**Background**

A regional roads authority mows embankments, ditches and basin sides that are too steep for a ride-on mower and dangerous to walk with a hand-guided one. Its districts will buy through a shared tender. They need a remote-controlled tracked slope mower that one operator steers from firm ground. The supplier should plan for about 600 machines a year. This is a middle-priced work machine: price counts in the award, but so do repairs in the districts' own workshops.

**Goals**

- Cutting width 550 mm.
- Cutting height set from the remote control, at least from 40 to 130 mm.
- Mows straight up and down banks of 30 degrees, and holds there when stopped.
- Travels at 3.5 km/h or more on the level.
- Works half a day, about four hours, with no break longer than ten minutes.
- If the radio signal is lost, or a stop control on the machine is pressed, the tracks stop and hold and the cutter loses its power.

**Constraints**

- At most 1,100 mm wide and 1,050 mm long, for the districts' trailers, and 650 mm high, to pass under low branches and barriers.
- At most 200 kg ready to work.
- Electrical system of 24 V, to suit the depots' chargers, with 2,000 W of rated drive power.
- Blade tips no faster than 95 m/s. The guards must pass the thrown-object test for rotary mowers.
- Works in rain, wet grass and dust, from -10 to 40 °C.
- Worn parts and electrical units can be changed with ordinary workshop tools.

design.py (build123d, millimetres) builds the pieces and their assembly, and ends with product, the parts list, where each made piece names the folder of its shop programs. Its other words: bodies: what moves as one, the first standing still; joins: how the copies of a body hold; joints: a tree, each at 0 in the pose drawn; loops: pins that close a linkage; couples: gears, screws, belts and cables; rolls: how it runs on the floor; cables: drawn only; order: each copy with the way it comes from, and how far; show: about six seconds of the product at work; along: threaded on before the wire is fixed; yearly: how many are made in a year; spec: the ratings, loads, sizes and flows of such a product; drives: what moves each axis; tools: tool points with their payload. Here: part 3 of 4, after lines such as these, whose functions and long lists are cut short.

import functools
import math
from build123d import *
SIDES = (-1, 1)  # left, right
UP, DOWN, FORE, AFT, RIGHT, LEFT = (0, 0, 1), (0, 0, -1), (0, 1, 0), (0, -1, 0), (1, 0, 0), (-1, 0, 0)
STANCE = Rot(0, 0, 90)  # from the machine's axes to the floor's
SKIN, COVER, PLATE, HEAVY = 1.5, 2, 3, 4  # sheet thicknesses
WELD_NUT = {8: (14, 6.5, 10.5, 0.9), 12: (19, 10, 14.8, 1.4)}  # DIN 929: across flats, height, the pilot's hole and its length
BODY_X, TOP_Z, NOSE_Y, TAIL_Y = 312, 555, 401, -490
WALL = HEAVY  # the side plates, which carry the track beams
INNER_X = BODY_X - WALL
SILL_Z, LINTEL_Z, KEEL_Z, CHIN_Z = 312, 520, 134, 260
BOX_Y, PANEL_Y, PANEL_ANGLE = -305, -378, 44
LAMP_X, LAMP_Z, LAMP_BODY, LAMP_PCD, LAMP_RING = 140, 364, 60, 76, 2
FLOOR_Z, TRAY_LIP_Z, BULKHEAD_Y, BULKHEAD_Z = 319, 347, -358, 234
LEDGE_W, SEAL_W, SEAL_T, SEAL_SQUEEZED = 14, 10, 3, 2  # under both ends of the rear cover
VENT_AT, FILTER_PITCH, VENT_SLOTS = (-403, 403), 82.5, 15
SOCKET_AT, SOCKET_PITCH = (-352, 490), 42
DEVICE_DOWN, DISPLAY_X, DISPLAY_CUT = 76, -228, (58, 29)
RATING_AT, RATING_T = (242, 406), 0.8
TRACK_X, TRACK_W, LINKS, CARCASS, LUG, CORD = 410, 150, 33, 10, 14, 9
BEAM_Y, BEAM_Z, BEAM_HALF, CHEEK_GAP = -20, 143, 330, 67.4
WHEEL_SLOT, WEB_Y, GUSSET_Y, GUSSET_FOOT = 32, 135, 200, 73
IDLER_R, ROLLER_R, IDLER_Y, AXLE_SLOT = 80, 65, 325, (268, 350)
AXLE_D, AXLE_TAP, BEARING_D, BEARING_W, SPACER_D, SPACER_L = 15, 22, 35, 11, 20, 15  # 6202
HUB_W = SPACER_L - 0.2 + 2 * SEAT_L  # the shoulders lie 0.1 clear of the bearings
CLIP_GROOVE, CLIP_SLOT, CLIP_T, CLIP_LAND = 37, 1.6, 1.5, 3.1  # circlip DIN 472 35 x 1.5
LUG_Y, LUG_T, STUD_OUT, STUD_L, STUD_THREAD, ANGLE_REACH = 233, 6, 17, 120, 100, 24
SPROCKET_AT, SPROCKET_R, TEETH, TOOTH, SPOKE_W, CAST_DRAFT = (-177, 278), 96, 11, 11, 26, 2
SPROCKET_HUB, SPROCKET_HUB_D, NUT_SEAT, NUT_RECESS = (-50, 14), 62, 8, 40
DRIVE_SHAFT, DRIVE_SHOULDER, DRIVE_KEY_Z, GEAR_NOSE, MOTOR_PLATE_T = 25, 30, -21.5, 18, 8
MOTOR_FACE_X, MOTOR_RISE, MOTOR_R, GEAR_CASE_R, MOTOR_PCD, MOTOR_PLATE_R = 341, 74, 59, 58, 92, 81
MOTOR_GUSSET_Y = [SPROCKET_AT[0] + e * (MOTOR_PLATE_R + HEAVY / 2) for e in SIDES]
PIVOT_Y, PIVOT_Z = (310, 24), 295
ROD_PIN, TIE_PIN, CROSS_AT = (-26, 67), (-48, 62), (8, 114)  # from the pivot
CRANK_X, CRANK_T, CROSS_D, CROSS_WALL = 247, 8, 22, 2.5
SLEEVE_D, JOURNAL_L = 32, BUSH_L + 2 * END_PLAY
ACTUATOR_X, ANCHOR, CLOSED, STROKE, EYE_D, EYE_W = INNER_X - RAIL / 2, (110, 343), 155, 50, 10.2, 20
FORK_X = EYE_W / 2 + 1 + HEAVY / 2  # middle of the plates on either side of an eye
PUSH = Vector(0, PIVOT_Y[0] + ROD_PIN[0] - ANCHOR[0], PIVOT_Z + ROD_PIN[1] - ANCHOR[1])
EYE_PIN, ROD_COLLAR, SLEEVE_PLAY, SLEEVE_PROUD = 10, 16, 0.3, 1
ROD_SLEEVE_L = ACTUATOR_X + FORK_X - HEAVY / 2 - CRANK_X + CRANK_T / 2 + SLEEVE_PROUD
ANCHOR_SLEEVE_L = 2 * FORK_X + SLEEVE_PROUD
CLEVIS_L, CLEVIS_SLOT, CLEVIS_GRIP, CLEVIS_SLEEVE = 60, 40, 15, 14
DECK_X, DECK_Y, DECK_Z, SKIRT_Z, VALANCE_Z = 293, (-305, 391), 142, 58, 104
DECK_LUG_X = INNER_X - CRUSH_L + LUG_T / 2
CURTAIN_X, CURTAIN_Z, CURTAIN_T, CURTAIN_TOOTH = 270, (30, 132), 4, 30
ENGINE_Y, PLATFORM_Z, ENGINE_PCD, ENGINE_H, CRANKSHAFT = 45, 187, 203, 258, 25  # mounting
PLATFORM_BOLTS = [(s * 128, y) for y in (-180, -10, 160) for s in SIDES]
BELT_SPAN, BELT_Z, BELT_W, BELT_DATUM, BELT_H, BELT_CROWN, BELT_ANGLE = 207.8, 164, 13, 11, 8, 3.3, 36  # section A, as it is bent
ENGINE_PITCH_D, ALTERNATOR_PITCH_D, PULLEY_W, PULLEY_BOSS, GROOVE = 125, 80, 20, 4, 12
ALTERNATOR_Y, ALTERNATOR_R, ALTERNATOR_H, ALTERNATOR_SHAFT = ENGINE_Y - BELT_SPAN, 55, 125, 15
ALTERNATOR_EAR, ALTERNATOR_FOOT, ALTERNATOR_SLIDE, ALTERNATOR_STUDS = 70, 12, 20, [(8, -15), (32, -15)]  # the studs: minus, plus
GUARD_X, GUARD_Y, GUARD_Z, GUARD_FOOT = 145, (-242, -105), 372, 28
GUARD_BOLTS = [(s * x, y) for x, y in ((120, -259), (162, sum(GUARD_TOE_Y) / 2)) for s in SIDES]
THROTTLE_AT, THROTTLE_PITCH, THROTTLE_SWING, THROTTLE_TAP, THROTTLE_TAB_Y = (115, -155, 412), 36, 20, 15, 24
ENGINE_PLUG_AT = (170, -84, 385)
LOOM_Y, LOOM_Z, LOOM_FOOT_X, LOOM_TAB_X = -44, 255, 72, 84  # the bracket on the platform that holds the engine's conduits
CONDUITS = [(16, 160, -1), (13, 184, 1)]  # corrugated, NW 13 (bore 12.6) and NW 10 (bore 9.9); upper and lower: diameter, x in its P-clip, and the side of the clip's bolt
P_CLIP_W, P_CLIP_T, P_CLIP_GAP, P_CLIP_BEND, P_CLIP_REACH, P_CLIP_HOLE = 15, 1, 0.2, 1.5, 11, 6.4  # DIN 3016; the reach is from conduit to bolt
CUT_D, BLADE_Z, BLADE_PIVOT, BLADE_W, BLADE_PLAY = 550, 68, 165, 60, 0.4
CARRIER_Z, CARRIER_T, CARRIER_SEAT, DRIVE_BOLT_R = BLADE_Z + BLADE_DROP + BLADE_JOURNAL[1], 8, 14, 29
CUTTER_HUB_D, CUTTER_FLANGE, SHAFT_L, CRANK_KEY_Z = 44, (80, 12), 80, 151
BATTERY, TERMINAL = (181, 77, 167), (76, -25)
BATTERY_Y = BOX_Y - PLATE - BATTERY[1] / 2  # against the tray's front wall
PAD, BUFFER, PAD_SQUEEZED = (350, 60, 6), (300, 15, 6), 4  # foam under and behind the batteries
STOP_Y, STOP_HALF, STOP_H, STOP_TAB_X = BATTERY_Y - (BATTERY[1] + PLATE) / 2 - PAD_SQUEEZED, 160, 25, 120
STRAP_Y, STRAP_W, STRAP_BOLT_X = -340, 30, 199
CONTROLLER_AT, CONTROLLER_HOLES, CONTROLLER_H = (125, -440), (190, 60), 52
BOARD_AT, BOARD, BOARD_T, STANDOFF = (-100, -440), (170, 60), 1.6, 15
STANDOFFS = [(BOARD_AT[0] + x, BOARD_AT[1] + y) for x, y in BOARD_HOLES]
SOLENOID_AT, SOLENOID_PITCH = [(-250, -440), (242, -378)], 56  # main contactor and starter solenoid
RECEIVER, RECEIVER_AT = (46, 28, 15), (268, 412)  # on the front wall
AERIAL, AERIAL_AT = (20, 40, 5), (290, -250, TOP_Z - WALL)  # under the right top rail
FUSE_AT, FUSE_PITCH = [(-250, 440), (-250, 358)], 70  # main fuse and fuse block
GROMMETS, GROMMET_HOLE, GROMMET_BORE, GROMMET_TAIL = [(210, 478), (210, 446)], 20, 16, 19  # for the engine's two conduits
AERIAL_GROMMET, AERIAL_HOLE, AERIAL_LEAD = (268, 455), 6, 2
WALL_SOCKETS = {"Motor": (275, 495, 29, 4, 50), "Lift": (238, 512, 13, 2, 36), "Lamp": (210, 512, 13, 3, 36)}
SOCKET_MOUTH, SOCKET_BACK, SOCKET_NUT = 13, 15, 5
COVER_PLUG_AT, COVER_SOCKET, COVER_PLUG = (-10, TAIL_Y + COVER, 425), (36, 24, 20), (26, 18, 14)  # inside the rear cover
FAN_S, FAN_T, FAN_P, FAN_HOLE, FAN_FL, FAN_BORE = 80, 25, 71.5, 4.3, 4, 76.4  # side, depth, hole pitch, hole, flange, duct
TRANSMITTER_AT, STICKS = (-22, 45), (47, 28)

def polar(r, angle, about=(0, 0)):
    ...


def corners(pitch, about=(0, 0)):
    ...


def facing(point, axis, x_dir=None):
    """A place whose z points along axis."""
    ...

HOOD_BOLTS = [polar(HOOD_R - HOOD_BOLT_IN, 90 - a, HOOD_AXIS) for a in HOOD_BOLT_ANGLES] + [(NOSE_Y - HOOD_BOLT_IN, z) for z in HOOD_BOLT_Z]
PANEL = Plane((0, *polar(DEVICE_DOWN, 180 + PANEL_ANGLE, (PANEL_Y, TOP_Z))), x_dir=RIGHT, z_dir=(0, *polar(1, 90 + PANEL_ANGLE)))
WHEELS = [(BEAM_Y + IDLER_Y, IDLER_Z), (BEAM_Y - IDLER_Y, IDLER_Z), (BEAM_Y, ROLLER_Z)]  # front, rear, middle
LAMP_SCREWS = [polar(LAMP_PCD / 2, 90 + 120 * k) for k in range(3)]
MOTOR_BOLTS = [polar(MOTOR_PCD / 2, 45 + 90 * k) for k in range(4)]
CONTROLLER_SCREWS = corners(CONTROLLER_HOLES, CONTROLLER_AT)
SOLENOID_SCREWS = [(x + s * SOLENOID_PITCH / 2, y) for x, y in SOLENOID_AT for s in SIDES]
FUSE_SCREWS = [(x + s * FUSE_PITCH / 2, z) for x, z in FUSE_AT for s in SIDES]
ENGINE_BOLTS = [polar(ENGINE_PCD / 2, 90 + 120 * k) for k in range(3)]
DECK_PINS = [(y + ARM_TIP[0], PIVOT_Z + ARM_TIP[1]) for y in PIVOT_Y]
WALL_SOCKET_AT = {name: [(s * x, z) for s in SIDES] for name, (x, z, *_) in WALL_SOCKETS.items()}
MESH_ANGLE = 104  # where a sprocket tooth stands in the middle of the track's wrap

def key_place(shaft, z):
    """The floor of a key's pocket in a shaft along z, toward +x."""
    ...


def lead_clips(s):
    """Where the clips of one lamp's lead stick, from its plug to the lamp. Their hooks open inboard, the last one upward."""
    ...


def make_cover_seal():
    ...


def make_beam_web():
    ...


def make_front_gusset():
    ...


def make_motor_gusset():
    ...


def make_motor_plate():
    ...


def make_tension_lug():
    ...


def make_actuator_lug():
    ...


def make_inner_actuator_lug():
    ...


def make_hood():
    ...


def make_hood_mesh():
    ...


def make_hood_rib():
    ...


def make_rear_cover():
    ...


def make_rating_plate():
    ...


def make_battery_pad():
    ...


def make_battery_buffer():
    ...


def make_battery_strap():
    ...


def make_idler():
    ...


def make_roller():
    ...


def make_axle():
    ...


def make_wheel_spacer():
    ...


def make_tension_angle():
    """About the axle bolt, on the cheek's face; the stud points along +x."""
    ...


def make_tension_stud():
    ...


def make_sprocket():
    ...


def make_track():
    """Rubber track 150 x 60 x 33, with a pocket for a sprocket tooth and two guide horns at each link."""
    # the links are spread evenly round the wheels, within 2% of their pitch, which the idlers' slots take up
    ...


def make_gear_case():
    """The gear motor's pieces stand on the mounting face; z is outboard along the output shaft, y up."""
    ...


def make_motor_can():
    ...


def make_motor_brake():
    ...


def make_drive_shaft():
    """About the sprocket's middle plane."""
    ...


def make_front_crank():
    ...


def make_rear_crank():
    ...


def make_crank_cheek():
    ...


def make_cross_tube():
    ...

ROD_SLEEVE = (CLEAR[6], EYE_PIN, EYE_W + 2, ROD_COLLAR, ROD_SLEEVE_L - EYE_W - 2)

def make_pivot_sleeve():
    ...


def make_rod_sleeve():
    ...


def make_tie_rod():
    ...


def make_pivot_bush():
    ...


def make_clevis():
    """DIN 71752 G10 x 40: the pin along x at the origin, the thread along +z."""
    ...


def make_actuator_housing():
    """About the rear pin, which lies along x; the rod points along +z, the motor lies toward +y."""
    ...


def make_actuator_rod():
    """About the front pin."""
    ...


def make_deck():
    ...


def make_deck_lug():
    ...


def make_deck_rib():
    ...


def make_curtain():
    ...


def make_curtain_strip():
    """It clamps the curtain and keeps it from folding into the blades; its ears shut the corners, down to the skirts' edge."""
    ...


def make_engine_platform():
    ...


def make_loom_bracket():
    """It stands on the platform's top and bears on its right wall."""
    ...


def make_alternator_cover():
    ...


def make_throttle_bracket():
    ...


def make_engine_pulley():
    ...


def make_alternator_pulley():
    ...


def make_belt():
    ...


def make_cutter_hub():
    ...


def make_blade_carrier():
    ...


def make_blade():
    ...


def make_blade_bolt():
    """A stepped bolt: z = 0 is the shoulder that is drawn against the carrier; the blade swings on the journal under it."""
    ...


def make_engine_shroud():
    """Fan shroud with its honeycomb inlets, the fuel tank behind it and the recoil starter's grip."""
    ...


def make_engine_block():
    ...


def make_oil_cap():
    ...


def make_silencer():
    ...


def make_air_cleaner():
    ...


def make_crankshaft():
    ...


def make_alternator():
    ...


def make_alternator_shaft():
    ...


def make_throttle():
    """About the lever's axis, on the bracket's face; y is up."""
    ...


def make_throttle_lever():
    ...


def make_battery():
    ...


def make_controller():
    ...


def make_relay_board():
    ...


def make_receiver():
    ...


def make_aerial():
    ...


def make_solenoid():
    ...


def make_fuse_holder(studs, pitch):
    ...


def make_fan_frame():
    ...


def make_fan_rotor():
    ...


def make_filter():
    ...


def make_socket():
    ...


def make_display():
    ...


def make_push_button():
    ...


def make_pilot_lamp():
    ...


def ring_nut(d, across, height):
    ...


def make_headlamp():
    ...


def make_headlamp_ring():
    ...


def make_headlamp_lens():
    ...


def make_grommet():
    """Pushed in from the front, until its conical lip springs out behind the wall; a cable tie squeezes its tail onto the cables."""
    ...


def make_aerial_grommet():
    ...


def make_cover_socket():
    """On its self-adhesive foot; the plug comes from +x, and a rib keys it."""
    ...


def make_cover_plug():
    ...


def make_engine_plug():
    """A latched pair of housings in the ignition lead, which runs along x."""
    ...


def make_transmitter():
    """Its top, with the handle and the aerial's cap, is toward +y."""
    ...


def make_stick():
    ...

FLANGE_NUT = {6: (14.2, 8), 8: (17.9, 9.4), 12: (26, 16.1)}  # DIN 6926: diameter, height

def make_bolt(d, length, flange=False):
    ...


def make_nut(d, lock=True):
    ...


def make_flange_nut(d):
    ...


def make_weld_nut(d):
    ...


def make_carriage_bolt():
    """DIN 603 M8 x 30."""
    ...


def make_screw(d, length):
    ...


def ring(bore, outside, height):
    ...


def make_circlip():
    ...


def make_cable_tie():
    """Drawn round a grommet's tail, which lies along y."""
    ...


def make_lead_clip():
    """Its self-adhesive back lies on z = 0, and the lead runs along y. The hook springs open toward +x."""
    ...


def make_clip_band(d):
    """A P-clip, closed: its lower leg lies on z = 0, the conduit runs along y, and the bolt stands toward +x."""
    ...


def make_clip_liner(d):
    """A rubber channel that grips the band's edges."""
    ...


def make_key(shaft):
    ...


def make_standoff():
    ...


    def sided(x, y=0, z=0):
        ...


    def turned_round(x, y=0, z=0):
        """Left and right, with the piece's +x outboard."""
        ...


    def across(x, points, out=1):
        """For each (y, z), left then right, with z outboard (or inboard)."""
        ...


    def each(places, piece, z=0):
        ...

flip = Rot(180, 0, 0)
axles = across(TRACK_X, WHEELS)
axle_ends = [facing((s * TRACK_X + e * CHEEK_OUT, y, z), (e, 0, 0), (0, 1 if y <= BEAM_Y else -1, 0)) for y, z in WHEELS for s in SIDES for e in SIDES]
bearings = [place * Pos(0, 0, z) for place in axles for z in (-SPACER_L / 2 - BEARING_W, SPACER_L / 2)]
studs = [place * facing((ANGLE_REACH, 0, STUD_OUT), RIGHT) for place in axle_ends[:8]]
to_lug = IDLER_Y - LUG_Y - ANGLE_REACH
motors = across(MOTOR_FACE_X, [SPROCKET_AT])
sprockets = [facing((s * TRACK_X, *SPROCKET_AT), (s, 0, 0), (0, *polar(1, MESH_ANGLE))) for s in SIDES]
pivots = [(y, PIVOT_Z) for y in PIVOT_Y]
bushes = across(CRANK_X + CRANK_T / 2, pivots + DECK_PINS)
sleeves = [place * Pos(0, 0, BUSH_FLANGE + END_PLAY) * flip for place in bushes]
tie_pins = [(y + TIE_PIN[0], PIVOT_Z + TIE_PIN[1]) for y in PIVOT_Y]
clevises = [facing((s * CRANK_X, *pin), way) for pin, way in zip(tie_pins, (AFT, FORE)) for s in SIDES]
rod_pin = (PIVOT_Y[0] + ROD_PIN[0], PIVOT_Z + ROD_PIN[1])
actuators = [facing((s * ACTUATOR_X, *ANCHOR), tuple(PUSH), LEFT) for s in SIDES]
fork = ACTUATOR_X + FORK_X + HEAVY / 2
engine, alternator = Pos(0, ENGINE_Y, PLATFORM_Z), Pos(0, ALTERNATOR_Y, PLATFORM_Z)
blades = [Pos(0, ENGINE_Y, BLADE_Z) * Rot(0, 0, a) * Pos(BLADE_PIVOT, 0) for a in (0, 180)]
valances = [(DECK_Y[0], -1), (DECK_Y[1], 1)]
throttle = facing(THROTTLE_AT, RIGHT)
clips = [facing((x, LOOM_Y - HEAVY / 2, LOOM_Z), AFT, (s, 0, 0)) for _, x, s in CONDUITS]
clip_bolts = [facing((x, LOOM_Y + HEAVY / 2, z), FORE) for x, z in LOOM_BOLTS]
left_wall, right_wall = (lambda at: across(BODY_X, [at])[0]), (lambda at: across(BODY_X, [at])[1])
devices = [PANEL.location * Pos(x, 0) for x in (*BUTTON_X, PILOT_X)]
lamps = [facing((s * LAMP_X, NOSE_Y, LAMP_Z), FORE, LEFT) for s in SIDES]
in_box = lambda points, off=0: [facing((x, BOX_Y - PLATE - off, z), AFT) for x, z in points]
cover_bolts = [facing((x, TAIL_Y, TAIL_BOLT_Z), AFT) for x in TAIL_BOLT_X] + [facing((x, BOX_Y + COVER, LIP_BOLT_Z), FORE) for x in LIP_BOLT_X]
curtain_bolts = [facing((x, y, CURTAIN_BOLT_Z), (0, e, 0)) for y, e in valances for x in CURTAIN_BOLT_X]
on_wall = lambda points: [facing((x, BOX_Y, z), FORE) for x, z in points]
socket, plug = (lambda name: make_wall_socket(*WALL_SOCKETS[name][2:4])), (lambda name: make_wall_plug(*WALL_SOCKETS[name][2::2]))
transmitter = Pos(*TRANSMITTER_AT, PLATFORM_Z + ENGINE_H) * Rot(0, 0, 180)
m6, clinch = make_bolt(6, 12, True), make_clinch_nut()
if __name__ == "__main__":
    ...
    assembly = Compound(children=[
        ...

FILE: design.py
        *each(turned_round(TRACK_X, BEAM_Y + WEB_Y) + turned_round(TRACK_X, BEAM_Y - WEB_Y), make_beam_web()),  # Beam web
        *each(turned_round(BODY_X, GUSSET_Y), make_front_gusset()),  # Front gusset
        *each([p for y in MOTOR_GUSSET_Y for p in turned_round(BODY_X, y)], make_motor_gusset()),  # Motor gusset
        *each(sided(MOTOR_FACE_X + MOTOR_PLATE_T / 2, *SPROCKET_AT), make_motor_plate()),  # Motor plate
        *each([place * Pos(IDLER_Y - LUG_Y, 0) for place in axle_ends[:8]], make_tension_lug()),  # Tension lug
        *each(sided(ACTUATOR_X + FORK_X, ANCHOR[0], SILL_Z), make_actuator_lug()),  # Actuator lug
        *each(sided(ACTUATOR_X - FORK_X, ANCHOR[0], SILL_Z), make_inner_actuator_lug()),  # Inner actuator lug

        *each(axles[:4], make_idler()),  # Idler
        *each(axles[4:], make_roller()),  # Roller
        *each(axles, make_axle()),  # Axle
        *each(bearings, ring(AXLE_D, 21.4, BEARING_W)),  # Bearing inner ring
        *each(bearings, ring(21.5, BEARING_D, BEARING_W)),  # Bearing outer ring
        *each([place * turn for place in axles for turn in (flip, Pos())], make_circlip(), HUB_W / 2 - CLIP_LAND - CLIP_T),  # Circlip
        *each([place * Pos(0, 0, k * (SPACER_L + BEARING_W)) for place in axles for k in (-1, 0, 1)], make_wheel_spacer()),  # Wheel spacer
        *each(axle_ends[:8], make_tension_angle()),  # Tension angle
        *each(studs, make_tension_stud()),  # Tension stud
        *each([p * Pos(0, 0, to_lug - LUG_T / 2) * flip for p in studs] + [p * Pos(0, 0, to_lug + LUG_T / 2) for p in studs], make_nut(10, False)),  # Tension nut
        *each(axle_ends[8:], ring(10.5, 30, 2.5)),  # Roller washer
        *each([p * Pos(0, 0, HEAVY if k < 8 else 2.5) for k, p in enumerate(axle_ends)], make_bolt(10, 25)),  # Axle bolt
        *each(motors, make_gear_case()),  # Gear case
        *each(motors, make_motor_can()),  # Drive motor
        *each(motors, make_motor_brake()),  # Motor brake
        *each([place * Pos(*p) for place in motors for p in MOTOR_BOLTS], make_bolt(8, 20), MOTOR_PLATE_T),  # Motor bolt
        *each(sprockets, make_drive_shaft()),  # Drive shaft
        *each([place * key_place(DRIVE_SHAFT, DRIVE_KEY_Z) for place in sprockets], make_key(DRIVE_SHAFT)),  # Sprocket key
        *each(sprockets, make_sprocket()),  # Sprocket
        *each(sprockets, ring(13, 37, 3), NUT_SEAT),  # Sprocket washer
        *each(sprockets, make_nut(12), NUT_SEAT + 3),  # Sprocket nut
        *each(sided(TRACK_X), make_track()),  # Track

        *each(sided(CRANK_X, *pivots[0]), make_front_crank()),  # Front crank
        *each(sided(ACTUATOR_X + FORK_X, *pivots[0]), make_crank_cheek()),  # Crank cheek
        STANCE * Pos(0, PIVOT_Y[0] + CROSS_AT[0], PIVOT_Z + CROSS_AT[1]) * make_cross_tube(),  # Cross tube-1
        *each(sided(CRANK_X, *pivots[1]), make_rear_crank()),  # Rear crank
        *each(bushes, make_pivot_bush()),  # Pivot bush
        *each(sleeves, make_pivot_sleeve()),  # Pivot sleeve
        *each(sleeves[:4], make_flange_nut(12), JOURNAL_L),  # Pivot nut
        *each(across(BODY_X, pivots), make_bolt(12, 100)),  # Pivot bolt
        *each(sleeves[4:], make_bolt(12, 40, True), JOURNAL_L),  # Deck bolt
        *each(clevises, make_clevis()),  # Clevis
        *each(across(CRANK_X - 5, tie_pins), ring(10.2, CLEVIS_SLEEVE, 10)),  # Clevis sleeve
        *each(clevises, make_nut(10, False), CLEVIS_L),  # Clevis lock nut
        *each(clevises[2:], make_tie_rod(), CLEVIS_L - CLEVIS_GRIP),  # Tie rod
        *each(across(CRANK_X + 10, tie_pins), make_bolt(10, 35)),  # Clevis bolt
        *each(across(CRANK_X - 10, tie_pins, -1), make_nut(10)),  # Clevis nut
        *each(actuators, make_actuator_housing()),  # Actuator housing
        *each(actuators, make_actuator_rod(), PUSH.length),  # Actuator rod
        *each(across(fork, [ANCHOR]), make_bolt(6, 40)),  # Anchor bolt
        *each(across(fork - HEAVY, [ANCHOR], -1), ring(6.4, EYE_PIN, ANCHOR_SLEEVE_L)),  # Anchor sleeve
        *each(across(fork - HEAVY, [ANCHOR], -1), make_nut(6), ANCHOR_SLEEVE_L),  # Anchor nut
        *each(across(fork - HEAVY - ROD_SLEEVE[2], [rod_pin]), make_rod_sleeve()),  # Rod sleeve
        *each(across(fork, [rod_pin]), make_bolt(6, 70)),  # Rod bolt
        *each(across(fork - HEAVY, [rod_pin], -1), make_nut(6), ROD_SLEEVE_L),  # Rod nut

        STANCE * make_deck(),  # Deck-1
        *each([p for y, _ in DECK_PINS for p in sided(DECK_LUG_X, y, DECK_Z)], make_deck_lug()),  # Deck lug
        *each(across(DECK_LUG_X + LUG_T / 2, DECK_PINS), make_weld_nut(12)),  # Deck nut
        *each([Pos(0, y) for y, _ in DECK_PINS], make_deck_rib()),  # Deck rib
        *each([Pos(0, y - e * (PLATE + CURTAIN_T / 2)) for y, e in valances], make_curtain()),  # Curtain
        *each([Pos(0, y - e * (1.5 * PLATE + CURTAIN_T)) for y, e in valances], make_curtain_strip()),  # Curtain strip
        *each(curtain_bolts, make_bolt(6, 20, True)),  # Curtain bolt
        *each([place * flip for place in curtain_bolts], make_nut(6), 2 * PLATE + CURTAIN_T),  # Curtain nut
        STANCE * make_engine_platform(),  # Engine platform-1
        *each([Pos(*p, DECK_Z - PLATE) * flip for p in PLATFORM_BOLTS], make_bolt(8, 16)),  # Platform bolt
        *each([Pos(*p, DECK_Z + HEAVY) for p in PLATFORM_BOLTS], make_weld_nut(8)),  # Platform nut
        STANCE * Pos(0, LOOM_Y) * make_loom_bracket(),  # Loom bracket-1
        STANCE * clips[0] * make_clip_band(CONDUITS[0][0]),  # Large P-clip band-1
        STANCE * clips[0] * make_clip_liner(CONDUITS[0][0]),  # Large P-clip liner-1
        STANCE * clips[1] * make_clip_band(CONDUITS[1][0]),  # Small P-clip band-1
        STANCE * clips[1] * make_clip_liner(CONDUITS[1][0]),  # Small P-clip liner-1
        *each(clip_bolts, make_bolt(6, 16, True)),  # P-clip bolt
        *each([place * flip for place in clip_bolts], make_flange_nut(6), HEAVY + 2 * P_CLIP_T + P_CLIP_GAP),  # P-clip nut
        STANCE * engine * make_engine_block(),  # Engine block-1
        STANCE * engine * make_engine_shroud(),  # Engine shroud-1
        STANCE * engine * make_oil_cap(),  # Oil cap-1
        STANCE * engine * make_silencer(),  # Silencer-1
        STANCE * engine * make_air_cleaner(),  # Air cleaner-1
        STANCE * engine * make_crankshaft(),  # Crankshaft-1
        *each([engine * Pos(*p, -HEAVY) * flip for p in ENGINE_BOLTS], make_bolt(8, 20)),  # Engine bolt
        STANCE * Pos(*ENGINE_PLUG_AT) * make_engine_plug(),  # Engine plug-1
        STANCE * alternator * make_alternator(),  # Alternator-1
        STANCE * alternator * make_alternator_shaft(),  # Alternator shaft-1
        *each([alternator * Pos(s * ALTERNATOR_EAR, 0, -HEAVY) * flip for s in SIDES], make_carriage_bolt()),  # Alternator bolt
        *each([alternator * Pos(s * ALTERNATOR_EAR, 0, ALTERNATOR_FOOT) for s in SIDES], make_flange_nut(8)),  # Alternator nut
        STANCE * Pos(0, ALTERNATOR_Y) * key_place(ALTERNATOR_SHAFT, BELT_Z + 2) * make_key(ALTERNATOR_SHAFT),  # Alternator key-1
        STANCE * Pos(0, ALTERNATOR_Y, BELT_Z) * make_alternator_pulley(),  # Alternator pulley-1
        STANCE * Pos(0, ALTERNATOR_Y, BELT_Z - PULLEY_W / 2) * flip * ring(6.4, 25, 4),  # Pulley washer-1
        STANCE * Pos(0, ALTERNATOR_Y, BELT_Z - PULLEY_W / 2 - 4) * flip * make_bolt(6, 16),  # Pulley bolt-1
        STANCE * Pos(0, ENGINE_Y) * key_place(CRANKSHAFT, CRANK_KEY_Z) * make_key(CRANKSHAFT),  # Crankshaft key-1
        STANCE * Pos(0, ENGINE_Y, BELT_Z) * make_engine_pulley(),  # Engine pulley-1
        STANCE * Pos(0, ENGINE_Y, BELT_Z) * make_belt(),  # Belt-1
        STANCE * Pos(0, ENGINE_Y, CARRIER_Z + CARRIER_T) * make_cutter_hub(),  # Cutter hub-1
        STANCE * Pos(0, ENGINE_Y, CARRIER_Z + CARRIER_T / 2) * make_blade_carrier(),  # Blade carrier-1
        STANCE * Pos(0, ENGINE_Y, CARRIER_Z) * flip * make_bolt(10, 40),  # Cutter bolt-1
        *each([Pos(0, ENGINE_Y + s * DRIVE_BOLT_R, CARRIER_Z) * flip for s in SIDES], make_bolt(8, 20)),  # Carrier bolt
        *each(blades, make_blade()),  # Blade
        *each(blades, make_blade_bolt(), CARRIER_Z - BLADE_Z),  # Blade bolt
        *each(blades, make_flange_nut(12), CARRIER_Z + CARRIER_T - BLADE_Z),  # Blade nut
        STANCE * make_alternator_cover(),  # Alternator cover-1
        *each([Pos(*p, DECK_Z + COVER) for p in GUARD_BOLTS], m6),  # Alternator cover bolt
        *each([Pos(*p, DECK_Z - PLATE) * flip for p in GUARD_BOLTS], clinch),  # Deck clinch nut
        STANCE * Pos(THROTTLE_AT[0] - PLATE / 2, THROTTLE_AT[1], GUARD_Z) * make_throttle_bracket(),  # Throttle bracket-1
        STANCE * throttle * make_throttle(),  # Throttle-1
        STANCE * throttle * make_throttle_lever(),  # Throttle lever-1
        *each([throttle * Pos(s * THROTTLE_PITCH / 2, 0, -PLATE) * flip for s in SIDES], make_bolt(6, 16, True)),  # Throttle bolt

        STANCE * make_hood(),  # Hood-1
        STANCE * make_hood_mesh(),  # Hood mesh-1
        *each(sided(INNER_X - PLATE / 2), make_hood_rib()),  # Hood rib
        *each(across(BODY_X, HOOD_BOLTS), m6),  # Hood bolt
        *each(across(INNER_X - PLATE, HOOD_BOLTS, -1), clinch),  # Hood clinch nut
        *each(lamps, make_headlamp()),  # Headlamp
        *each(lamps, make_headlamp_lens()),  # Headlamp lens
        *each(lamps, make_headlamp_ring(), -SKIN - LAMP_RING),  # Headlamp ring
        *each([place * Pos(*p, -SKIN - LAMP_RING) * flip for place in lamps for p in LAMP_SCREWS], make_screw(4, 10)),  # Headlamp screw
        *each([place for pair in zip(*map(lead_clips, SIDES)) for place in pair], make_lead_clip()),  # Lead clip
        *each(sided(INNER_X - SEAL_W / 2), make_cover_seal()),  # Cover seal
        STANCE * make_rear_cover(),  # Rear cover-1
        *each(cover_bolts, m6),  # Rear cover bolt
        *each([place * Pos(0, 0, -COVER - PLATE) * flip for place in cover_bolts + sided(STRAP_BOLT_X, STRAP_Y, FLOOR_Z + COVER)], clinch),  # Tray clinch nut
        STANCE * Pos(RATING_AT[0], TAIL_Y - RATING_T / 2, RATING_AT[1]) * make_rating_plate(),  # Rating plate-1
        STANCE * PANEL.location * Pos(DISPLAY_X, 0) * make_display(),  # Display-1
        STANCE * devices[1] * make_push_button(),  # Power button-1
        *each(devices[0:3:2], make_push_button()),  # Push button
        STANCE * devices[3] * make_push_button(),  # Stop button-1
        STANCE * devices[4] * make_pilot_lamp(),  # Pilot lamp-1
        *each(devices, ring_nut(22, 25, 3), -COVER - 3),  # Panel nut
        STANCE * facing(COVER_PLUG_AT, FORE) * make_cover_socket(),  # Cover socket-1
        STANCE * facing(COVER_PLUG_AT, FORE) * make_cover_plug(),  # Cover plug-1
        STANCE * left_wall(VENT_AT) * make_filter(),  # Air filter-1
        *each([left_wall(p) for p in corners(FILTER_PITCH, VENT_AT)], make_screw(4, 10), 4),  # Filter screw
        STANCE * left_wall(SOCKET_AT) * make_socket(),  # Charging socket-1
        *each([left_wall((SOCKET_AT[0] + s * SOCKET_PITCH / 2, SOCKET_AT[1])) for s in SIDES], make_screw(3, 8), 3),  # Socket screw
        STANCE * right_wall(VENT_AT) * Pos(0, 0, -WALL) * flip * make_fan_frame(),  # Fan frame-1
        STANCE * right_wall(VENT_AT) * Pos(0, 0, -WALL) * flip * make_fan_rotor(),  # Fan rotor-1
        *each([right_wall(p) for p in corners(FAN_P, VENT_AT)], make_screw(4, 16)),  # Fan screw
        *each([right_wall(p) * flip for p in corners(FAN_P, VENT_AT)], make_nut(4), WALL + FAN_FL),  # Fan nut
        STANCE * Pos(0, BATTERY_Y, FLOOR_Z) * make_battery_pad(),  # Battery pad-1
        STANCE * facing((0, STOP_Y + PLATE / 2, FLOOR_Z + STOP_H - BUFFER[1] / 2 - 2), FORE) * make_battery_buffer(),  # Battery buffer-1
        *each(sided(BATTERY[0] / 2, BATTERY_Y, FLOOR_Z), make_battery(), PAD_SQUEEZED),  # Battery
        STANCE * Pos(0, STRAP_Y, FLOOR_Z) * make_battery_strap(),  # Battery strap-1
        *each(sided(STRAP_BOLT_X, STRAP_Y, FLOOR_Z + COVER), m6),  # Strap bolt
        STANCE * Pos(*CONTROLLER_AT, FLOOR_Z) * make_controller(),  # Motor controller-1
        *each([Pos(*p, FLOOR_Z + 3) for p in CONTROLLER_SCREWS], make_screw(4, 12)),  # Controller screw
        *each([Pos(*p, FLOOR_Z) for p in STANDOFFS], make_standoff()),  # Standoff
        STANCE * Pos(*BOARD_AT, FLOOR_Z + STANDOFF) * make_relay_board(),  # Relay board-1
        *each([Pos(*p, FLOOR_Z + STANDOFF + BOARD_T) for p in STANDOFFS], make_screw(3, 6)),  # Board screw
        STANCE * in_box([RECEIVER_AT])[0] * make_receiver(),  # Receiver-1
        STANCE * Pos(*AERIAL_AT) * make_aerial(),  # Aerial-1
        STANCE * Pos(*SOLENOID_AT[0], FLOOR_Z) * make_solenoid(),  # Main contactor-1
        STANCE * Pos(*SOLENOID_AT[1], FLOOR_Z) * make_solenoid(),  # Starter solenoid-1
        *each([Pos(*p, FLOOR_Z + 2) for p in SOLENOID_SCREWS], make_screw(4, 12)),  # Solenoid screw
        *each([Pos(*p, FLOOR_Z - PLATE) * flip for p in CONTROLLER_SCREWS + SOLENOID_SCREWS], make_nut(4)),  # Tray nut
        STANCE * in_box(FUSE_AT)[0] * make_fuse_holder(2, 36),  # Main fuse-1
        STANCE * in_box(FUSE_AT)[1] * make_fuse_holder(4, 14),  # Fuse block-1
        *each(in_box(FUSE_SCREWS, 3), make_screw(4, 12)),  # Fuse screw
        *each([place * flip for place in in_box(FUSE_SCREWS)], make_nut(4), PLATE),  # Fuse nut
        *each(on_wall(WALL_SOCKET_AT["Motor"]), socket("Motor")),  # Motor socket
        *each(on_wall(WALL_SOCKET_AT["Motor"]), plug("Motor")),  # Motor plug
        *each(in_box(WALL_SOCKET_AT["Motor"]), ring_nut(29, 34, SOCKET_NUT)),  # Motor socket nut
        *each(on_wall(WALL_SOCKET_AT["Lift"]), socket("Lift")),  # Lift socket
        *each(on_wall(WALL_SOCKET_AT["Lift"]), plug("Lift")),  # Lift plug
        *each(on_wall(WALL_SOCKET_AT["Lamp"]), socket("Lamp")),  # Lamp socket
        *each(on_wall(WALL_SOCKET_AT["Lamp"]), plug("Lamp")),  # Lamp plug
        *each(in_box(WALL_SOCKET_AT["Lift"] + WALL_SOCKET_AT["Lamp"]), ring_nut(13, 17, SOCKET_NUT)),  # Small socket nut
        STANCE * on_wall([AERIAL_GROMMET])[0] * make_aerial_grommet(),  # Aerial grommet-1
        *each(on_wall(GROMMETS), make_grommet()),  # Grommet
        *each([Pos(x, BOX_Y - PLATE - 10, z) for x, z in GROMMETS], make_cable_tie()),  # Cable tie
        STANCE * transmitter * make_transmitter(),  # Transmitter-1
        *each([transmitter * Pos(s * STICKS[0], STICKS[1], 40) for s in SIDES], make_stick()),  # Transmitter stick
    ])


# ---------------------------------------------------------------- the product

def copies(name, *numbers):
    return [f"{name}-{k}" for k in numbers]


def first(name, count):
    return copies(name, *range(1, count + 1))


def made(material, finish, *names, **more):
    return {name: {"folder": name.lower().replace(" ", "_"), "material": material, "finish": finish, **more} for name in names}


def standard(size, *names):
    return {name: {"bought": size} for name in names}


def unit(name, material, finish, grams, *threads, **more):
    return {"bought": name, "material": material, "finish": finish, "grams": grams, **({"threads": list(threads)} if threads else {}), **more}


def thread(male, d, pitch, z0, z1, at=(0, 0)):
    return {"male": male, "d": d, "pitch": pitch, "from": [*at, z0], "to": [*at, z1]}


def flange_bolt(d, pitch, length, grams):
    name = f"hex flange bolt M{d} x {length}, class 8.8, zinc plated, DIN 6921{LOCKED}"
    return unit(name, "steel, class 8.8", "zinc steel", grams, thread(True, d, pitch, -2 * pitch, -length))


def flange_nut(d, pitch, grams):
    return unit(f"prevailing-torque flange nut M{d}, class 8, zinc plated, DIN 6926", "steel, class 8", "zinc steel", grams, thread(False, d, pitch, 0, FLANGE_NUT[d][1]))


def weld_nut(d, pitch, grams):
    return unit(f"hexagon weld nut M{d}, unplated, DIN 929", STEEL, YELLOW, grams, thread(False, d, pitch, -WELD_NUT[d][3], WELD_NUT[d][1]))


def connector(name, rating, grams):
    """A sealed socket in the tray's front wall, and its plug."""
    _, _, d, poles, _ = WALL_SOCKETS[name]
    kind = f"M{d} x 1, IP68, keyed, {poles} poles, {rating}"
    return {f"{name} socket": unit(f"panel socket {kind}", "PA66", BLACK, grams, thread(True, d, 1, 3, SOCKET_MOUTH), thread(True, d, 1, 0, -SOCKET_BACK)),
            f"{name} plug": unit(f"cable plug {kind}", "PA66", BLACK, 1.5 * grams, thread(False, d, 1, 5, SOCKET_MOUTH))}


def p_clip(size, d, band_grams, liner_grams):
    name = f"P-clip {d} mm, band {P_CLIP_W} wide, rubber-lined steel, M6, DIN 3016"
    return {f"{size} P-clip band": unit(name, "steel", "zinc steel", band_grams), f"{size} P-clip liner": unit(name, "rubber EPDM", "black rubber", liner_grams, flexible=True)}


def stood(point):
    """A point or direction of the machine, as it stands on the floor."""
    return [round(c, 4) + 0 for c in (STANCE * Pos(*point)).position]


def put(names, way=None, travel=0):
    return {"put": [names] if isinstance(names, str) else names, **({"from": stood(way), "travel": travel} if way else {})}


def lead_in(names, *moves):
    """A way in of several straight moves, given from the place outward."""
    return {**put(names), "path": [stood(move) for move in moves]}


def both_sides(name, count, travel, out=1):
    """Odd copies come from the left and even ones from the right, or both from inboard."""
    return [put(copies(name, *range(k, count + 1, 2)), (s * out, 0, 0), travel) for k, s in zip((1, 2), SIDES)]


def hinge(name, on, at, axis=RIGHT, **more):
    return {"name": name, "type": "hinge", "on": on, "moves": name, "at": stood(at), "axis": stood(axis), **more}


def crank_angle(length):
    """How far the cranks have turned when the actuators are so long."""
    reach, arm = Vector(ANCHOR[0] - PIVOT_Y[0], ANCHOR[1] - PIVOT_Z), Vector(ROD_PIN)
    return math.degrees(math.acos((reach.length ** 2 + arm.length ** 2 - length ** 2) / (2 * reach.length * arm.length))) - reach.get_angle(arm)


def wire(d, colour, *points, on="frame"):
    """A cable through the points; a point with a fourth entry lies on that body."""
    spots = [Vector(p[:3]) for p in points]
    ways = [(spots[min(k + 1, len(spots) - 1)] - p).normalized() + (p - spots[k - 1]).normalized() if 0 < k < len(spots) - 1 else spots[k + 1] - p if k == 0 else p - spots[k - 1]
            for k, p in enumerate(spots)]
    return {"d": d, "finish": f"{colour} rubber",
            "through": [[p[3] if len(p) > 3 else on, stood(p[:3]), stood(way.normalized())] for p, way in zip(points, ways)]}


STEEL, YELLOW, BLACK = "mild steel S235", "#e6a117 paint", "black plastic"
GEAR_MOTOR = "geared DC motor 24 V 1000 W, spur gearbox 30:1, spring brake, shaft 25"
ENGINE = "vertical-shaft petrol engine 224 cc, 4.5 kW, with 24 V starter motor, recoil start, spark arrester and spring-applied flywheel brake with ignition switch and 24 V release, shaft 25"
BEARING = "ball bearing 6202-2RS, 15 x 35 x 11, sealed and greased"
ALTERNATOR = "permanent-magnet alternator 28 V 60 A with regulator, shaft 15"
COVER_CONNECTOR = "latching connector pair, keyed, 5 poles, 15 A, on a self-adhesive foot"
ACTUATOR = "electric linear actuator 24 V, 1500 N, 6 mm/s, stroke 50"
THROTTLE, HEADLAMP = "hand throttle lever with friction pivot", "LED headlamp 24 V 10 W, panel mounting"
FAN, TRANSMITTER = "axial fan 80 x 80 x 25, 24 V, 64 m3/h", "radio transmitter 2.4 GHz, 8 channels, 4 x AA"
LOCKED = ", with locking patch DIN 267-28"

SIDE = list(zip((1, 2), SIDES, ("left", "right")))
WHEEL_COPIES = [(k + 2 * j, s, f"{side} {name}", f"Idler-{k + 2 * j}" if j < 2 else f"Roller-{k}", WHEELS[j])
                for j, name in enumerate(("front idler", "rear idler", "roller")) for k, s, side in SIDE]
LIFT = [round(crank_angle(CLOSED), 1), round(crank_angle(CLOSED + STROKE), 1)]
RAM = [round(CLOSED - PUSH.length, 1), round(CLOSED + STROKE - PUSH.length, 1)]
PANEL_OUT = tuple(round(c, 4) for c in PANEL.z_dir)
PANEL_IN = tuple(-c for c in PANEL_OUT)
UP_AND_AFT = (0, -0.6, 0.8)
P_CLIPS = [[f"{size} P-clip {part}-1" for part in ("band", "liner")] for size in ("Large", "Small")]

pieces = {
    **made(STEEL, YELLOW, "Left side plate", "Right side plate", "Side rail", "Crush tube", "Front rail", "Battery tray", "Battery stop", "Bulkhead", "Track beam", "Inner cheek", "Beam web",
           "Front gusset", "Motor gusset", "Motor plate", "Tension lug", "Actuator lug", "Inner actuator lug", "Cover ledge", "Hood", "Hood mesh", "Hood rib", "Rear cover", "Battery strap",
           "Front crank", "Rear crank", "Crank cheek", "Cross tube", "Deck", "Deck lug", "Deck rib", "Curtain strip", "Engine platform", "Loom bracket", "Alternator cover", "Throttle bracket"),
    **made(STEEL, "blackened steel", "Tension angle", "Tension stud"),
    **made(STEEL, "zinc steel", "Tie rod"),
    **made("steel C45", "zinc steel", "Axle", "Pivot sleeve", "Rod sleeve", "Cutter hub"),
    **made("structural steel S355", "zinc steel", "Blade carrier"),
    **made("alloy steel 42CrMo4", "zinc steel", "Blade bolt"),
    **made("alloy steel 42CrMo4", "black paint", "Blade"),
    **made("ductile iron", "black paint", "Sprocket"),
    **made("PA6-GF30", BLACK, "Idler", "Roller"),
    **made("aluminium 6061-T6", "aluminium", "Engine pulley", "Alternator pulley"),
    **made("aluminium 5052-H32", "dark grey paint", "Rating plate"),
    **made("rubber NR", "black rubber", "Curtain"),
    **made("foam", "black foam", "Battery pad", "Battery buffer"),
    **made("FR4", "green plastic", "Relay board"),
    "Track": unit("rubber track 150 x 60 x 33, steel-corded", "rubber", "black rubber", 9600, flexible=True),
    "Gear case": unit(GEAR_MOTOR, "aluminium", "aluminium", 2800, *[thread(False, 8, 1.25, 0, -18, p) for p in MOTOR_BOLTS]),
    "Drive motor": unit(GEAR_MOTOR, "steel and copper", "black paint", 5000),
    "Motor brake": unit(GEAR_MOTOR, "aluminium and steel", "aluminium", 900),
    "Drive shaft": unit(GEAR_MOTOR, "steel", "bright steel", 490, thread(True, 12, 1.75, NUT_SEAT, NUT_SEAT + 20)),
    "Engine block": unit(ENGINE, "aluminium", "dark grey paint", 11400, *[thread(False, 8, 1.25, 0, 18, p) for p in ENGINE_BOLTS]),
    "Engine shroud": unit(ENGINE, "PA6-GF30", BLACK, 2200),
    "Oil cap": unit(ENGINE, "PA6", "#e8871e plastic", 30),
    "Silencer": unit(ENGINE, "steel", "black paint", 900),
    "Air cleaner": unit(ENGINE, "PP", BLACK, 600),
    "Crankshaft": unit(ENGINE, "steel", "bright steel", 520, thread(False, 10, 1.5, -SHAFT_L, 30 - SHAFT_L)),
    "Alternator": unit(ALTERNATOR, "aluminium and copper", "aluminium", 4600),
    "Alternator shaft": unit(ALTERNATOR, "steel", "bright steel", 120, thread(False, 6, 1, BELT_Z - PULLEY_W / 2 + 1 - PLATFORM_Z, BELT_Z - PULLEY_W / 2 + 19 - PLATFORM_Z)),
    "Belt": unit("cogged V-belt AX, 13 x 8, inside length 710", "rubber", "black rubber", 78, flexible=True),
    "Actuator housing": unit(ACTUATOR, "aluminium and zinc", "aluminium", 660),
    "Actuator rod": unit(ACTUATOR, "stainless steel", "chrome", 200),
    "Throttle": unit(THROTTLE, "PA6", BLACK, 90, *[thread(False, 6, 1, 0, THROTTLE_TAP, (s * THROTTLE_PITCH / 2, 0)) for s in SIDES]),
    "Throttle lever": unit(THROTTLE, "PA6", BLACK, 30),
    "Clevis": unit("clevis DIN 71752 G10 x 40", "steel", "zinc steel", 70, thread(False, 10, 1.5, CLEVIS_SLOT, CLEVIS_L)),
    "Pivot bush": unit("flanged sintered bush 20 x 26 x 15, flange 32 x 3", "sintered bronze SINT-A50, oil-soaked", "bronze, brass-coloured", 27),
    "Clevis sleeve": unit("spacer sleeve 10.2 x 14 x 10", "steel", "zinc steel", 5.7),
    "Anchor sleeve": unit("spacer sleeve 6.4 x 10 x 27", "steel", "zinc steel", 9.8),
    "Circlip": unit("bore circlip DIN 472 35 x 1.5, groove 37 x 1.6", "spring steel", "blackened steel", 3.3, flexible=True),
    "Wheel spacer": unit("spacer sleeve 15.5 x 20 x 15", "steel", "zinc steel", 15),
    "Alternator key": unit("parallel key DIN6885 A 5 x 5 x 16, steel C45", "steel C45", "bright steel", 2.9),
    **{name: unit("parallel key DIN6885 A 8 x 7 x 50, steel C45", "steel C45", "bright steel", 21.2) for name in ("Sprocket key", "Crankshaft key")},
    "Roller washer": unit("large washer ISO7093 M10, 30 x 2.5", "steel", "zinc steel", 12),
    "Pulley washer": unit("shaft end washer 6.4 x 25 x 4", "steel", "zinc steel", 14.4),
    "Sprocket washer": unit("large washer ISO7093 M12, 37 x 3", "steel", "zinc steel", 22),
    **{name: flange_bolt(6, 1, 12, 7.5) for name in ("Hood bolt", "Rear cover bolt", "Alternator cover bolt", "Strap bolt")},
    **{name: flange_bolt(6, 1, 16, 8.2) for name in ("Throttle bolt", "P-clip bolt")},
    "Curtain bolt": flange_bolt(6, 1, 20, 8.9), "Deck bolt": flange_bolt(12, 1.75, 40, 59),
    "Alternator bolt": unit("carriage bolt M8 x 30, DIN 603, class 8.8, zinc plated", "steel, class 8.8", "zinc steel", 16.5, thread(True, 8, 1.25, -8, -30)),
    "Alternator nut": flange_nut(8, 1.25, 8.5), "Pivot nut": flange_nut(12, 1.75, 24), "Blade nut": flange_nut(12, 1.75, 24), "P-clip nut": flange_nut(6, 1, 3.8),
    "Platform nut": weld_nut(8, 1.25, 5.3), "Deck nut": weld_nut(12, 1.75, 14),
    **standard("CLINCH M6", "Hood clinch nut", "Tray clinch nut", "Deck clinch nut"),
    "Bearing inner ring": unit(BEARING, "bearing steel", "bright steel", 15),
    "Bearing outer ring": unit(BEARING, "bearing steel", "bright steel", 30),
    **standard("ISO4017 M8x16" + LOCKED, "Platform bolt"), **standard("ISO4017 M8x20" + LOCKED, "Motor bolt", "Engine bolt", "Carrier bolt"),
    **standard("ISO4017 M10x40" + LOCKED, "Cutter bolt"), **standard("ISO4017 M10x25" + LOCKED, "Axle bolt"), **standard("ISO4017 M6x16" + LOCKED, "Pulley bolt"),
    **standard("ISO4017 M10x35", "Clevis bolt"), **standard("ISO4017 M12x100", "Pivot bolt"),
    **standard("ISO4017 M6x70", "Rod bolt"), **standard("ISO4017 M6x40", "Anchor bolt"),
    **standard("ISO4032 M10", "Tension nut", "Clevis lock nut"),
    **standard("ISO7040 M12", "Sprocket nut"), **standard("ISO7040 M10", "Clevis nut"),
    **standard("ISO7040 M6", "Rod nut", "Anchor nut", "Curtain nut"), **standard("ISO10511 M4", "Fan nut", "Tray nut", "Fuse nut"),
    **standard("ISO7045 M4x12", "Controller screw", "Solenoid screw", "Fuse screw"), **standard("ISO7045 M4x10" + LOCKED, "Filter screw", "Headlamp screw"),
    **standard("ISO7045 M4x16", "Fan screw"), **standard("ISO7045 M3x8" + LOCKED, "Socket screw"), **standard("ISO7045 M3x6" + LOCKED, "Board screw"),
    "Standoff": unit("hexagon standoff M3 x 15, male-female", "brass", "brass", 3.2, thread(True, 3, 0.5, 0, -6), thread(False, 3, 0.5, STANDOFF, STANDOFF - 7)),
    "Headlamp": unit(HEADLAMP, "aluminium", "black paint", 170, *[thread(False, 4, 0.7, 0, 8.5, p) for p in LAMP_SCREWS]),
    "Headlamp lens": unit(HEADLAMP, "PC", "chrome", 25),
    "Headlamp ring": unit("backing ring of the headlamp, 60 x 86 x 2", "aluminium", "aluminium", 16),
    "Lead clip": unit("self-adhesive cable clip for a 3 mm lead, base 19 x 13, acrylic adhesive", "PA66", BLACK, 0.5),
    "Display": unit("panel battery meter 24 V, snap-in, 58 x 29 cut-out", "ABS", "dark grey plastic", 25),
    "Power button": unit("panel push button 22 mm, flush, latching, 15 A", "stainless steel 304", "stainless steel", 38, thread(True, 22, 1, 0, -16)),
    "Push button": unit("panel push button 22 mm, flush, momentary, 5 A", "stainless steel 304", "stainless steel", 34, thread(True, 22, 1, 0, -16)),
    "Stop button": unit("panel push button 22 mm, flush, latching, normally closed, 15 A", "stainless steel 304", "stainless steel", 38, thread(True, 22, 1, 0, -16)),
    "Pilot lamp": unit("signal lamp 22 mm, LED, 24 V, green", "PC", "#0f8a5a plastic", 18, thread(True, 22, 1, 0, -18)),
    "Panel nut": unit("panel nut M22 x 1", "brass", "nickel", 5, thread(False, 22, 1, 0, 3)),
    "Air filter": unit("fan filter grille 92 x 92", "ABS", BLACK, 22),
    "Charging socket": unit("charging socket 24 V 10 A with sprung cap", "PA6", BLACK, 20),
    "Fan frame": unit(FAN, "PBT-GF30", BLACK, 44),
    "Fan rotor": unit(FAN, "PBT-GF30", "dark grey plastic", 30),
    "Battery": unit("sealed lead-acid battery 12 V 20 Ah, 181 x 77 x 167", "ABS and lead", "dark grey plastic", 6000),
    "Motor controller": unit("dual H-bridge motor controller 24 V, 2 x 60 A, 120 A peak, with two brake outputs, stops when its pulses fail", "aluminium", "aluminium", 900),
    "Receiver": unit("radio receiver 2.4 GHz, 8 channels, 5 V, with fail-safe", "ABS", BLACK, 15),
    "Aerial": unit("self-adhesive aerial 2.4 GHz for metal surfaces, with coaxial lead", "ABS", BLACK, 8),
    "Main contactor": unit("DC contactor 24 V 200 A, continuous", "steel and copper", "zinc steel", 280),
    "Starter solenoid": unit("starter solenoid 24 V 150 A", "steel and copper", "brass", 260),
    "Main fuse": unit("bolt-down slow fuse 125 A 32 V in its holder", "PA6", BLACK, 60),
    "Fuse block": unit("fuse block 32 V, three ways: 10 A, 10 A and 70 A", "PA6", BLACK, 70),
    **connector("Motor", "2 x 60 A and 2 x 5 A", 36), **connector("Lift", "13 A", 5), **connector("Lamp", "13 A", 5),
    "Motor socket nut": unit("panel nut M29 x 1", "PA66", BLACK, 2, thread(False, 29, 1, 0, SOCKET_NUT)),
    "Small socket nut": unit("panel nut M13 x 1", "PA66", BLACK, 0.7, thread(False, 13, 1, 0, SOCKET_NUT)),
    "Cover socket": unit(COVER_CONNECTOR, "PA66", BLACK, 14),
    "Cover plug": unit(COVER_CONNECTOR, "PA66", BLACK, 9),
    "Engine plug": unit("in-line connector pair, keyed and latched, 3 poles, 6.3 mm blades", "PA66", "white plastic", 10),
    "Cover seal": unit("self-adhesive closed-cell EPDM foam tape 10 x 3, 330 long", "foam", "black foam", 1.5),
    "Aerial grommet": unit("push-in grommet with a conical lip, 6 mm hole, 2 mm bore, 3 mm wall", "rubber", "black rubber", 0.4),
    **p_clip("Large", CONDUITS[0][0], 12, 2.2), **p_clip("Small", CONDUITS[1][0], 10.8, 1.9),
    "Cable tie": unit("cable tie 4.8 x 200, nylon, 220 N", "PA66", BLACK, 1.5),
    "Grommet": unit("push-in sleeve grommet with a conical lip, 20 mm hole, 16 mm bore, 3 mm wall", "rubber", "black rubber", 3.2),
    "Transmitter": unit(TRANSMITTER, "ABS", "white plastic", 480),
    "Transmitter stick": unit(TRANSMITTER, "ABS", BLACK, 20),
}

bodies = {
    "frame": ["Left side plate-1", "Right side plate-1"],
    **{f"{side} drive": [f"{name}-{k}" for name in ("Drive shaft", "Sprocket key", "Sprocket", "Sprocket washer", "Sprocket nut")] for k, _, side in SIDE},
    **{name: [piece, *copies("Bearing outer ring", 2 * k - 1, 2 * k), *copies("Circlip", 2 * k - 1, 2 * k)] for k, _, name, piece, _ in WHEEL_COPIES},
    "front crank": ["Cross tube-1", *[c for name in ("Front crank", "Crank cheek", "Rod sleeve", "Rod bolt", "Rod nut", "Pivot bush") for c in first(name, 2)], *copies("Pivot bush", 5, 6)],
    **{f"{side} rear crank": [f"Rear crank-{k}", *copies("Pivot bush", k + 2, k + 6)] for k, _, side in SIDE},
    **{f"{side} tie rod": [f"Tie rod-{k}", *[c for name in ("Clevis", "Clevis sleeve", "Clevis lock nut", "Clevis bolt", "Clevis nut") for c in copies(name, k, k + 2)]] for k, _, side in SIDE},
    **{f"{side} actuator": [f"Actuator housing-{k}"] for k, _, side in SIDE},
    **{f"{side} lift": [f"Actuator rod-{k}"] for k, _, side in SIDE},
    "deck": ["Deck-1", *first("Deck lug", 4), *first("Deck nut", 4), *first("Deck rib", 2), *first("Deck bolt", 4), *copies("Pivot sleeve", 5, 6, 7, 8),
             *first("Curtain", 2), *first("Curtain strip", 2), *first("Curtain bolt", 10), *first("Curtain nut", 10), *first("Deck clinch nut", 4),
             "Engine platform-1", *first("Platform bolt", 6), *first("Platform nut", 6),
             "Loom bracket-1", *P_CLIPS[0], *P_CLIPS[1], *first("P-clip bolt", 2), *first("P-clip nut", 2),
             "Engine block-1", "Engine shroud-1", "Oil cap-1", "Silencer-1", "Air cleaner-1", *first("Engine bolt", 3), "Engine plug-1",
             "Alternator-1", *first("Alternator bolt", 2), *first("Alternator nut", 2), "Belt-1",
             "Alternator cover-1", *first("Alternator cover bolt", 4), "Throttle bracket-1", "Throttle-1", *first("Throttle bolt", 2)],
    "cutter": ["Crankshaft-1", "Crankshaft key-1", "Engine pulley-1", "Cutter hub-1", "Blade carrier-1", "Cutter bolt-1",
               *[c for name in ("Carrier bolt", "Blade bolt", "Blade nut") for c in first(name, 2)]],
    "alternator": ["Alternator shaft-1", "Alternator key-1", "Alternator pulley-1", "Pulley washer-1", "Pulley bolt-1"],
    "first blade": ["Blade-1"], "second blade": ["Blade-2"],
    "throttle": ["Throttle lever-1"],
    "fan": ["Fan rotor-1"],
    "transmitter": ["Transmitter-1", *first("Transmitter stick", 2)],
}

# MIG fillet welds; the hood's mesh is spot-welded and the weld nuts are projection-welded, and listed with them
welds = [("Hood-1", "Hood mesh-1"), ("Alternator cover-1", "Throttle bracket-1"), *[("Battery tray-1", c) for c in ("Bulkhead-1", "Battery stop-1")]]
welds += [("Deck-1", c) for c in first("Deck lug", 4) + first("Deck rib", 2)] + [("Engine platform-1", c) for c in [*first("Platform nut", 6), "Loom bracket-1"]]
welds += [*zip(first("Deck lug", 4), first("Deck nut", 4)), *zip(first("Tension angle", 8), first("Tension stud", 8))]
for k, s, side in SIDE:
    plate, beam, inner = f"{side.title()} side plate-1", f"Track beam-{k}", f"Inner cheek-{k}"
    gussets = [f"Front gusset-{k}", *copies("Motor gusset", k, k + 2)]
    outer_lugs, inner_lugs = ((1, 5), (2, 6)) if s < 0 else ((4, 8), (3, 7))
    welds += [(plate, c) for c in ("Battery tray-1", "Bulkhead-1", "Front rail-1", f"Side rail-{k}", f"Cover ledge-{k}", beam, *gussets)]
    welds += [(beam, c) for c in (inner, *copies("Beam web", k, k + 2), *gussets, f"Motor plate-{k}", *copies("Tension lug", *outer_lugs))]
    welds += [(inner, c) for c in copies("Beam web", k, k + 2) + copies("Tension lug", *inner_lugs)]
    welds += [(f"Motor plate-{k}", c) for c in gussets[1:]] + [(f"Side rail-{k}", c) for c in ("Front rail-1", f"Actuator lug-{k}", f"Inner actuator lug-{k}", *copies("Crush tube", k, k + 2))]
    welds += [("Cross tube-1", f"Front crank-{k}"), ("Cross tube-1", f"Crank cheek-{k}"), ("Hood-1", f"Hood rib-{k}")]

joins = [[a, b, "weld"] for a, b in welds]
joins += [[piece, c, "press"] for k, _, _, piece, _ in WHEEL_COPIES for c in copies("Bearing outer ring", 2 * k - 1, 2 * k)]
joins += [[f"{name} crank-{k}", c, "press"] for k in (1, 2) for name, j in (("Front", k), ("Rear", k + 2)) for c in copies("Pivot bush", j, j + 4)]
joins += [[c, piece, "snap"] for k, _, _, piece, _ in WHEEL_COPIES for c in copies("Circlip", 2 * k - 1, 2 * k)]
joins += [[c, f"Hood rib-{k}", "press"] for k in (1, 2) for c in copies("Hood clinch nut", *range(k, 11, 2))]
joins += [[c, "Battery tray-1", "press"] for c in first("Tray clinch nut", 8)] + [[c, "Deck-1", "press"] for c in first("Deck clinch nut", 4)]
joins += [[c, "Battery tray-1", "snap"] for c in [*first("Grommet", len(GROMMETS)), "Aerial grommet-1"]]
joins += [["Display-1", "Rear cover-1", "snap"], ["Rating plate-1", "Rear cover-1", "glue"], ["Battery buffer-1", "Battery stop-1", "glue"]]
joins += [["Receiver-1", "Battery tray-1", "glue"], ["Battery pad-1", "Battery tray-1", "glue"], ["Aerial-1", "Right side plate-1", "glue"]]  # self-adhesive backs
joins += [["Cover socket-1", "Rear cover-1", "glue"], *[[f"Cover seal-{k}", f"Cover ledge-{k}", "glue"] for k in (1, 2)]]
joins += [[c, f"{side.title()} side plate-1", "glue"] for k, _, side in SIDE for c in copies("Lead clip", k, k + 2)] + [[c, "Hood-1", "glue"] for c in copies("Lead clip", *range(5, 11))]
joins += [[f"Cable tie-{k}", f"Grommet-{k}", "tie"] for k in range(1, len(GROMMETS) + 1)]

joints = [
    *[hinge(f"{side} drive", "frame", (s * TRACK_X, *SPROCKET_AT), LEFT) for _, s, side in SIDE],
    *[hinge(name, "frame", (s * TRACK_X, *at), LEFT) for _, s, name, _, at in WHEEL_COPIES],
    *[hinge(f"{side} actuator", "frame", (s * ACTUATOR_X, *ANCHOR), LEFT) for _, s, side in SIDE],
    # the stroke sets the cut from 20 to 150; under 38 the rubber curtains drag and fold, but they are drawn straight
    *[{"name": f"{side} lift", "type": "slide", "on": f"{side} actuator", "moves": f"{side} lift", "at": stood((s * ACTUATOR_X, *ANCHOR)), "axis": stood(PUSH.normalized()), "range": RAM}
      for _, s, side in SIDE],
    hinge("front crank", "frame", (0, PIVOT_Y[0], PIVOT_Z), LEFT),
    *[hinge(f"{side} rear crank", "frame", (s * CRANK_X, PIVOT_Y[1], PIVOT_Z), LEFT) for _, s, side in SIDE],
    *[hinge(f"{side} tie rod", "front crank", (s * CRANK_X, PIVOT_Y[0] + TIE_PIN[0], PIVOT_Z + TIE_PIN[1])) for _, s, side in SIDE],
    hinge("deck", "front crank", (0, *DECK_PINS[0])),
    hinge("cutter", "deck", (0, ENGINE_Y, PLATFORM_Z), DOWN),
    hinge("alternator", "deck", (0, ALTERNATOR_Y, PLATFORM_Z), DOWN),
    # the blades are flung outward, and swing back from a stone
    *[hinge(name, "cutter", (s * BLADE_PIVOT, ENGINE_Y, BLADE_Z), UP, holds_by="load") for name, s in (("first blade", 1), ("second blade", -1))],
    hinge("throttle", "deck", THROTTLE_AT, range=[-30 - THROTTLE_SWING, THROTTLE_SWING], holds_by=["Throttle-1", "Throttle lever-1"]),
    hinge("fan", "frame", (INNER_X, *VENT_AT)),
    {"name": "transmitter", "type": "slide", "on": "deck", "moves": "transmitter", "at": stood((*TRANSMITTER_AT, PLATFORM_Z + ENGINE_H)), "axis": stood(UP_AND_AFT), "range": [0, 300], "loose": True},
]

loops = [{"between": pair, "at": stood((s * x, *at)), "axis": stood(RIGHT)} for _, s, side in SIDE for pair, x, at in (
    ([f"{side} lift", "front crank"], ACTUATOR_X, (PIVOT_Y[0] + ROD_PIN[0], PIVOT_Z + ROD_PIN[1])),
    ([f"{side} tie rod", f"{side} rear crank"], CRANK_X, (PIVOT_Y[1] + TIE_PIN[0], PIVOT_Z + TIE_PIN[1])),
    (["deck", f"{side} rear crank"], CRANK_X, DECK_PINS[1]))]

order = []
for k, s, side in SIDE:  # each side of the body is welded up flat
    out, inward = (s, 0, 0), (-s, 0, 0)
    outer_lugs, inner_lugs = ((1, 5), (2, 6)) if s < 0 else ((4, 8), (3, 7))
    order.append({"group": f"{side} motor seat", "steps": [put(f"Motor plate-{k}"), put(f"Motor gusset-{k}", AFT, 10), put(f"Motor gusset-{k + 2}", FORE, 10)]})
    order.append({"group": f"{side} side", "steps": [
        put(f"Track beam-{k}"), put(copies("Beam web", k, k + 2), DOWN, 80), put(f"Inner cheek-{k}", DOWN, 85),
        put(copies("Tension lug", *outer_lugs), out, 20), put(copies("Tension lug", *inner_lugs), inward, 70), put(f"{side.title()} side plate-1", inward, 30),
        put(f"Front gusset-{k}", out, 145), put(f"@{side} motor seat", out, 145),
        put(f"Side rail-{k}", inward, 50), put(copies("Crush tube", k, k + 2), inward, 55), put([f"Actuator lug-{k}", f"Inner actuator lug-{k}"], UP, 10)]})
order += [
    {"group": "tray", "steps": [
        put("Battery tray-1"), put(copies("Tray clinch nut", 1, 2, 3), FORE, 10), put(copies("Tray clinch nut", 4, 5, 6), AFT, 10), put(copies("Tray clinch nut", 7, 8), DOWN, 10),
        put("Battery stop-1", UP, 240)]},
    put("@left side"), put("@tray", RIGHT, 60), put(["Front rail-1", "Bulkhead-1"], RIGHT, 60), put("@right side", RIGHT, 60), put(first("Cover ledge", 2), UP, 215)]
for k, s, name, piece, _ in WHEEL_COPIES:
    out, inward = (s, 0, 0), (-s, 0, 0)
    order += [{"group": name, "steps": [
        put(piece), put([f"Bearing outer ring-{2 * k - 1}", f"Bearing inner ring-{2 * k - 1}"], inward, 20), put(f"Wheel spacer-{3 * k - 1}", out, 35),
        put([f"Bearing outer ring-{2 * k}", f"Bearing inner ring-{2 * k}"], out, 20), put(f"Circlip-{2 * k - 1}", inward, 8), put(f"Circlip-{2 * k}", out, 8), put(f"Axle-{k}", out, 60),
        put(f"Wheel spacer-{3 * k - 2}", inward, 20), put(f"Wheel spacer-{3 * k}", out, 20)]}, put(f"@{name}", DOWN, 130)]
for k in range(1, 9):
    away, back = (FORE, AFT) if k < 5 else (AFT, FORE)
    order += [{"group": f"tensioner {k}", "steps": [put(f"Tension angle-{k}"), put(f"Tension stud-{k}", back, 20), put(f"Tension nut-{k}", back, 70)]},
              put(f"@tensioner {k}", away, 80), put(f"Tension nut-{k + 8}", back, 52)]
order += [*both_sides("Roller washer", 4, 10), *both_sides("Axle bolt", 12, 26)]
for k, s, side in SIDE:
    out = (s, 0, 0)
    order += [put([f"{name}-{k}" for name in ("Gear case", "Drive motor", "Motor brake", "Drive shaft")], (-s, 0, 0), 140),
              put(copies("Motor bolt", *range(4 * k - 3, 4 * k + 1)), out, 20), put(f"Sprocket key-{k}", (0, *polar(1, MESH_ANGLE)), 10),
              put(f"Sprocket-{k}", out, 90), put(f"Sprocket washer-{k}", out, 25), put(f"Sprocket nut-{k}", out, 25)]
# the lift and the bare deck go in while the engine's bay is empty, so that a straight driver reaches every bolt and nut of theirs
order += [
    {"group": "front crank", "steps": [
        put("Cross tube-1"), *both_sides("Front crank", 2, 70), *both_sides("Crank cheek", 2, 15),
        *[put(copies(name, k, k + 4), (s, 0, 0), 20) for name in ("Pivot bush", "Pivot sleeve") for k, s, _ in SIDE]]},
    put("@front crank", UP, 420), *both_sides("Pivot bolt", 2, 105), *both_sides("Pivot nut", 2, 30, -1)]
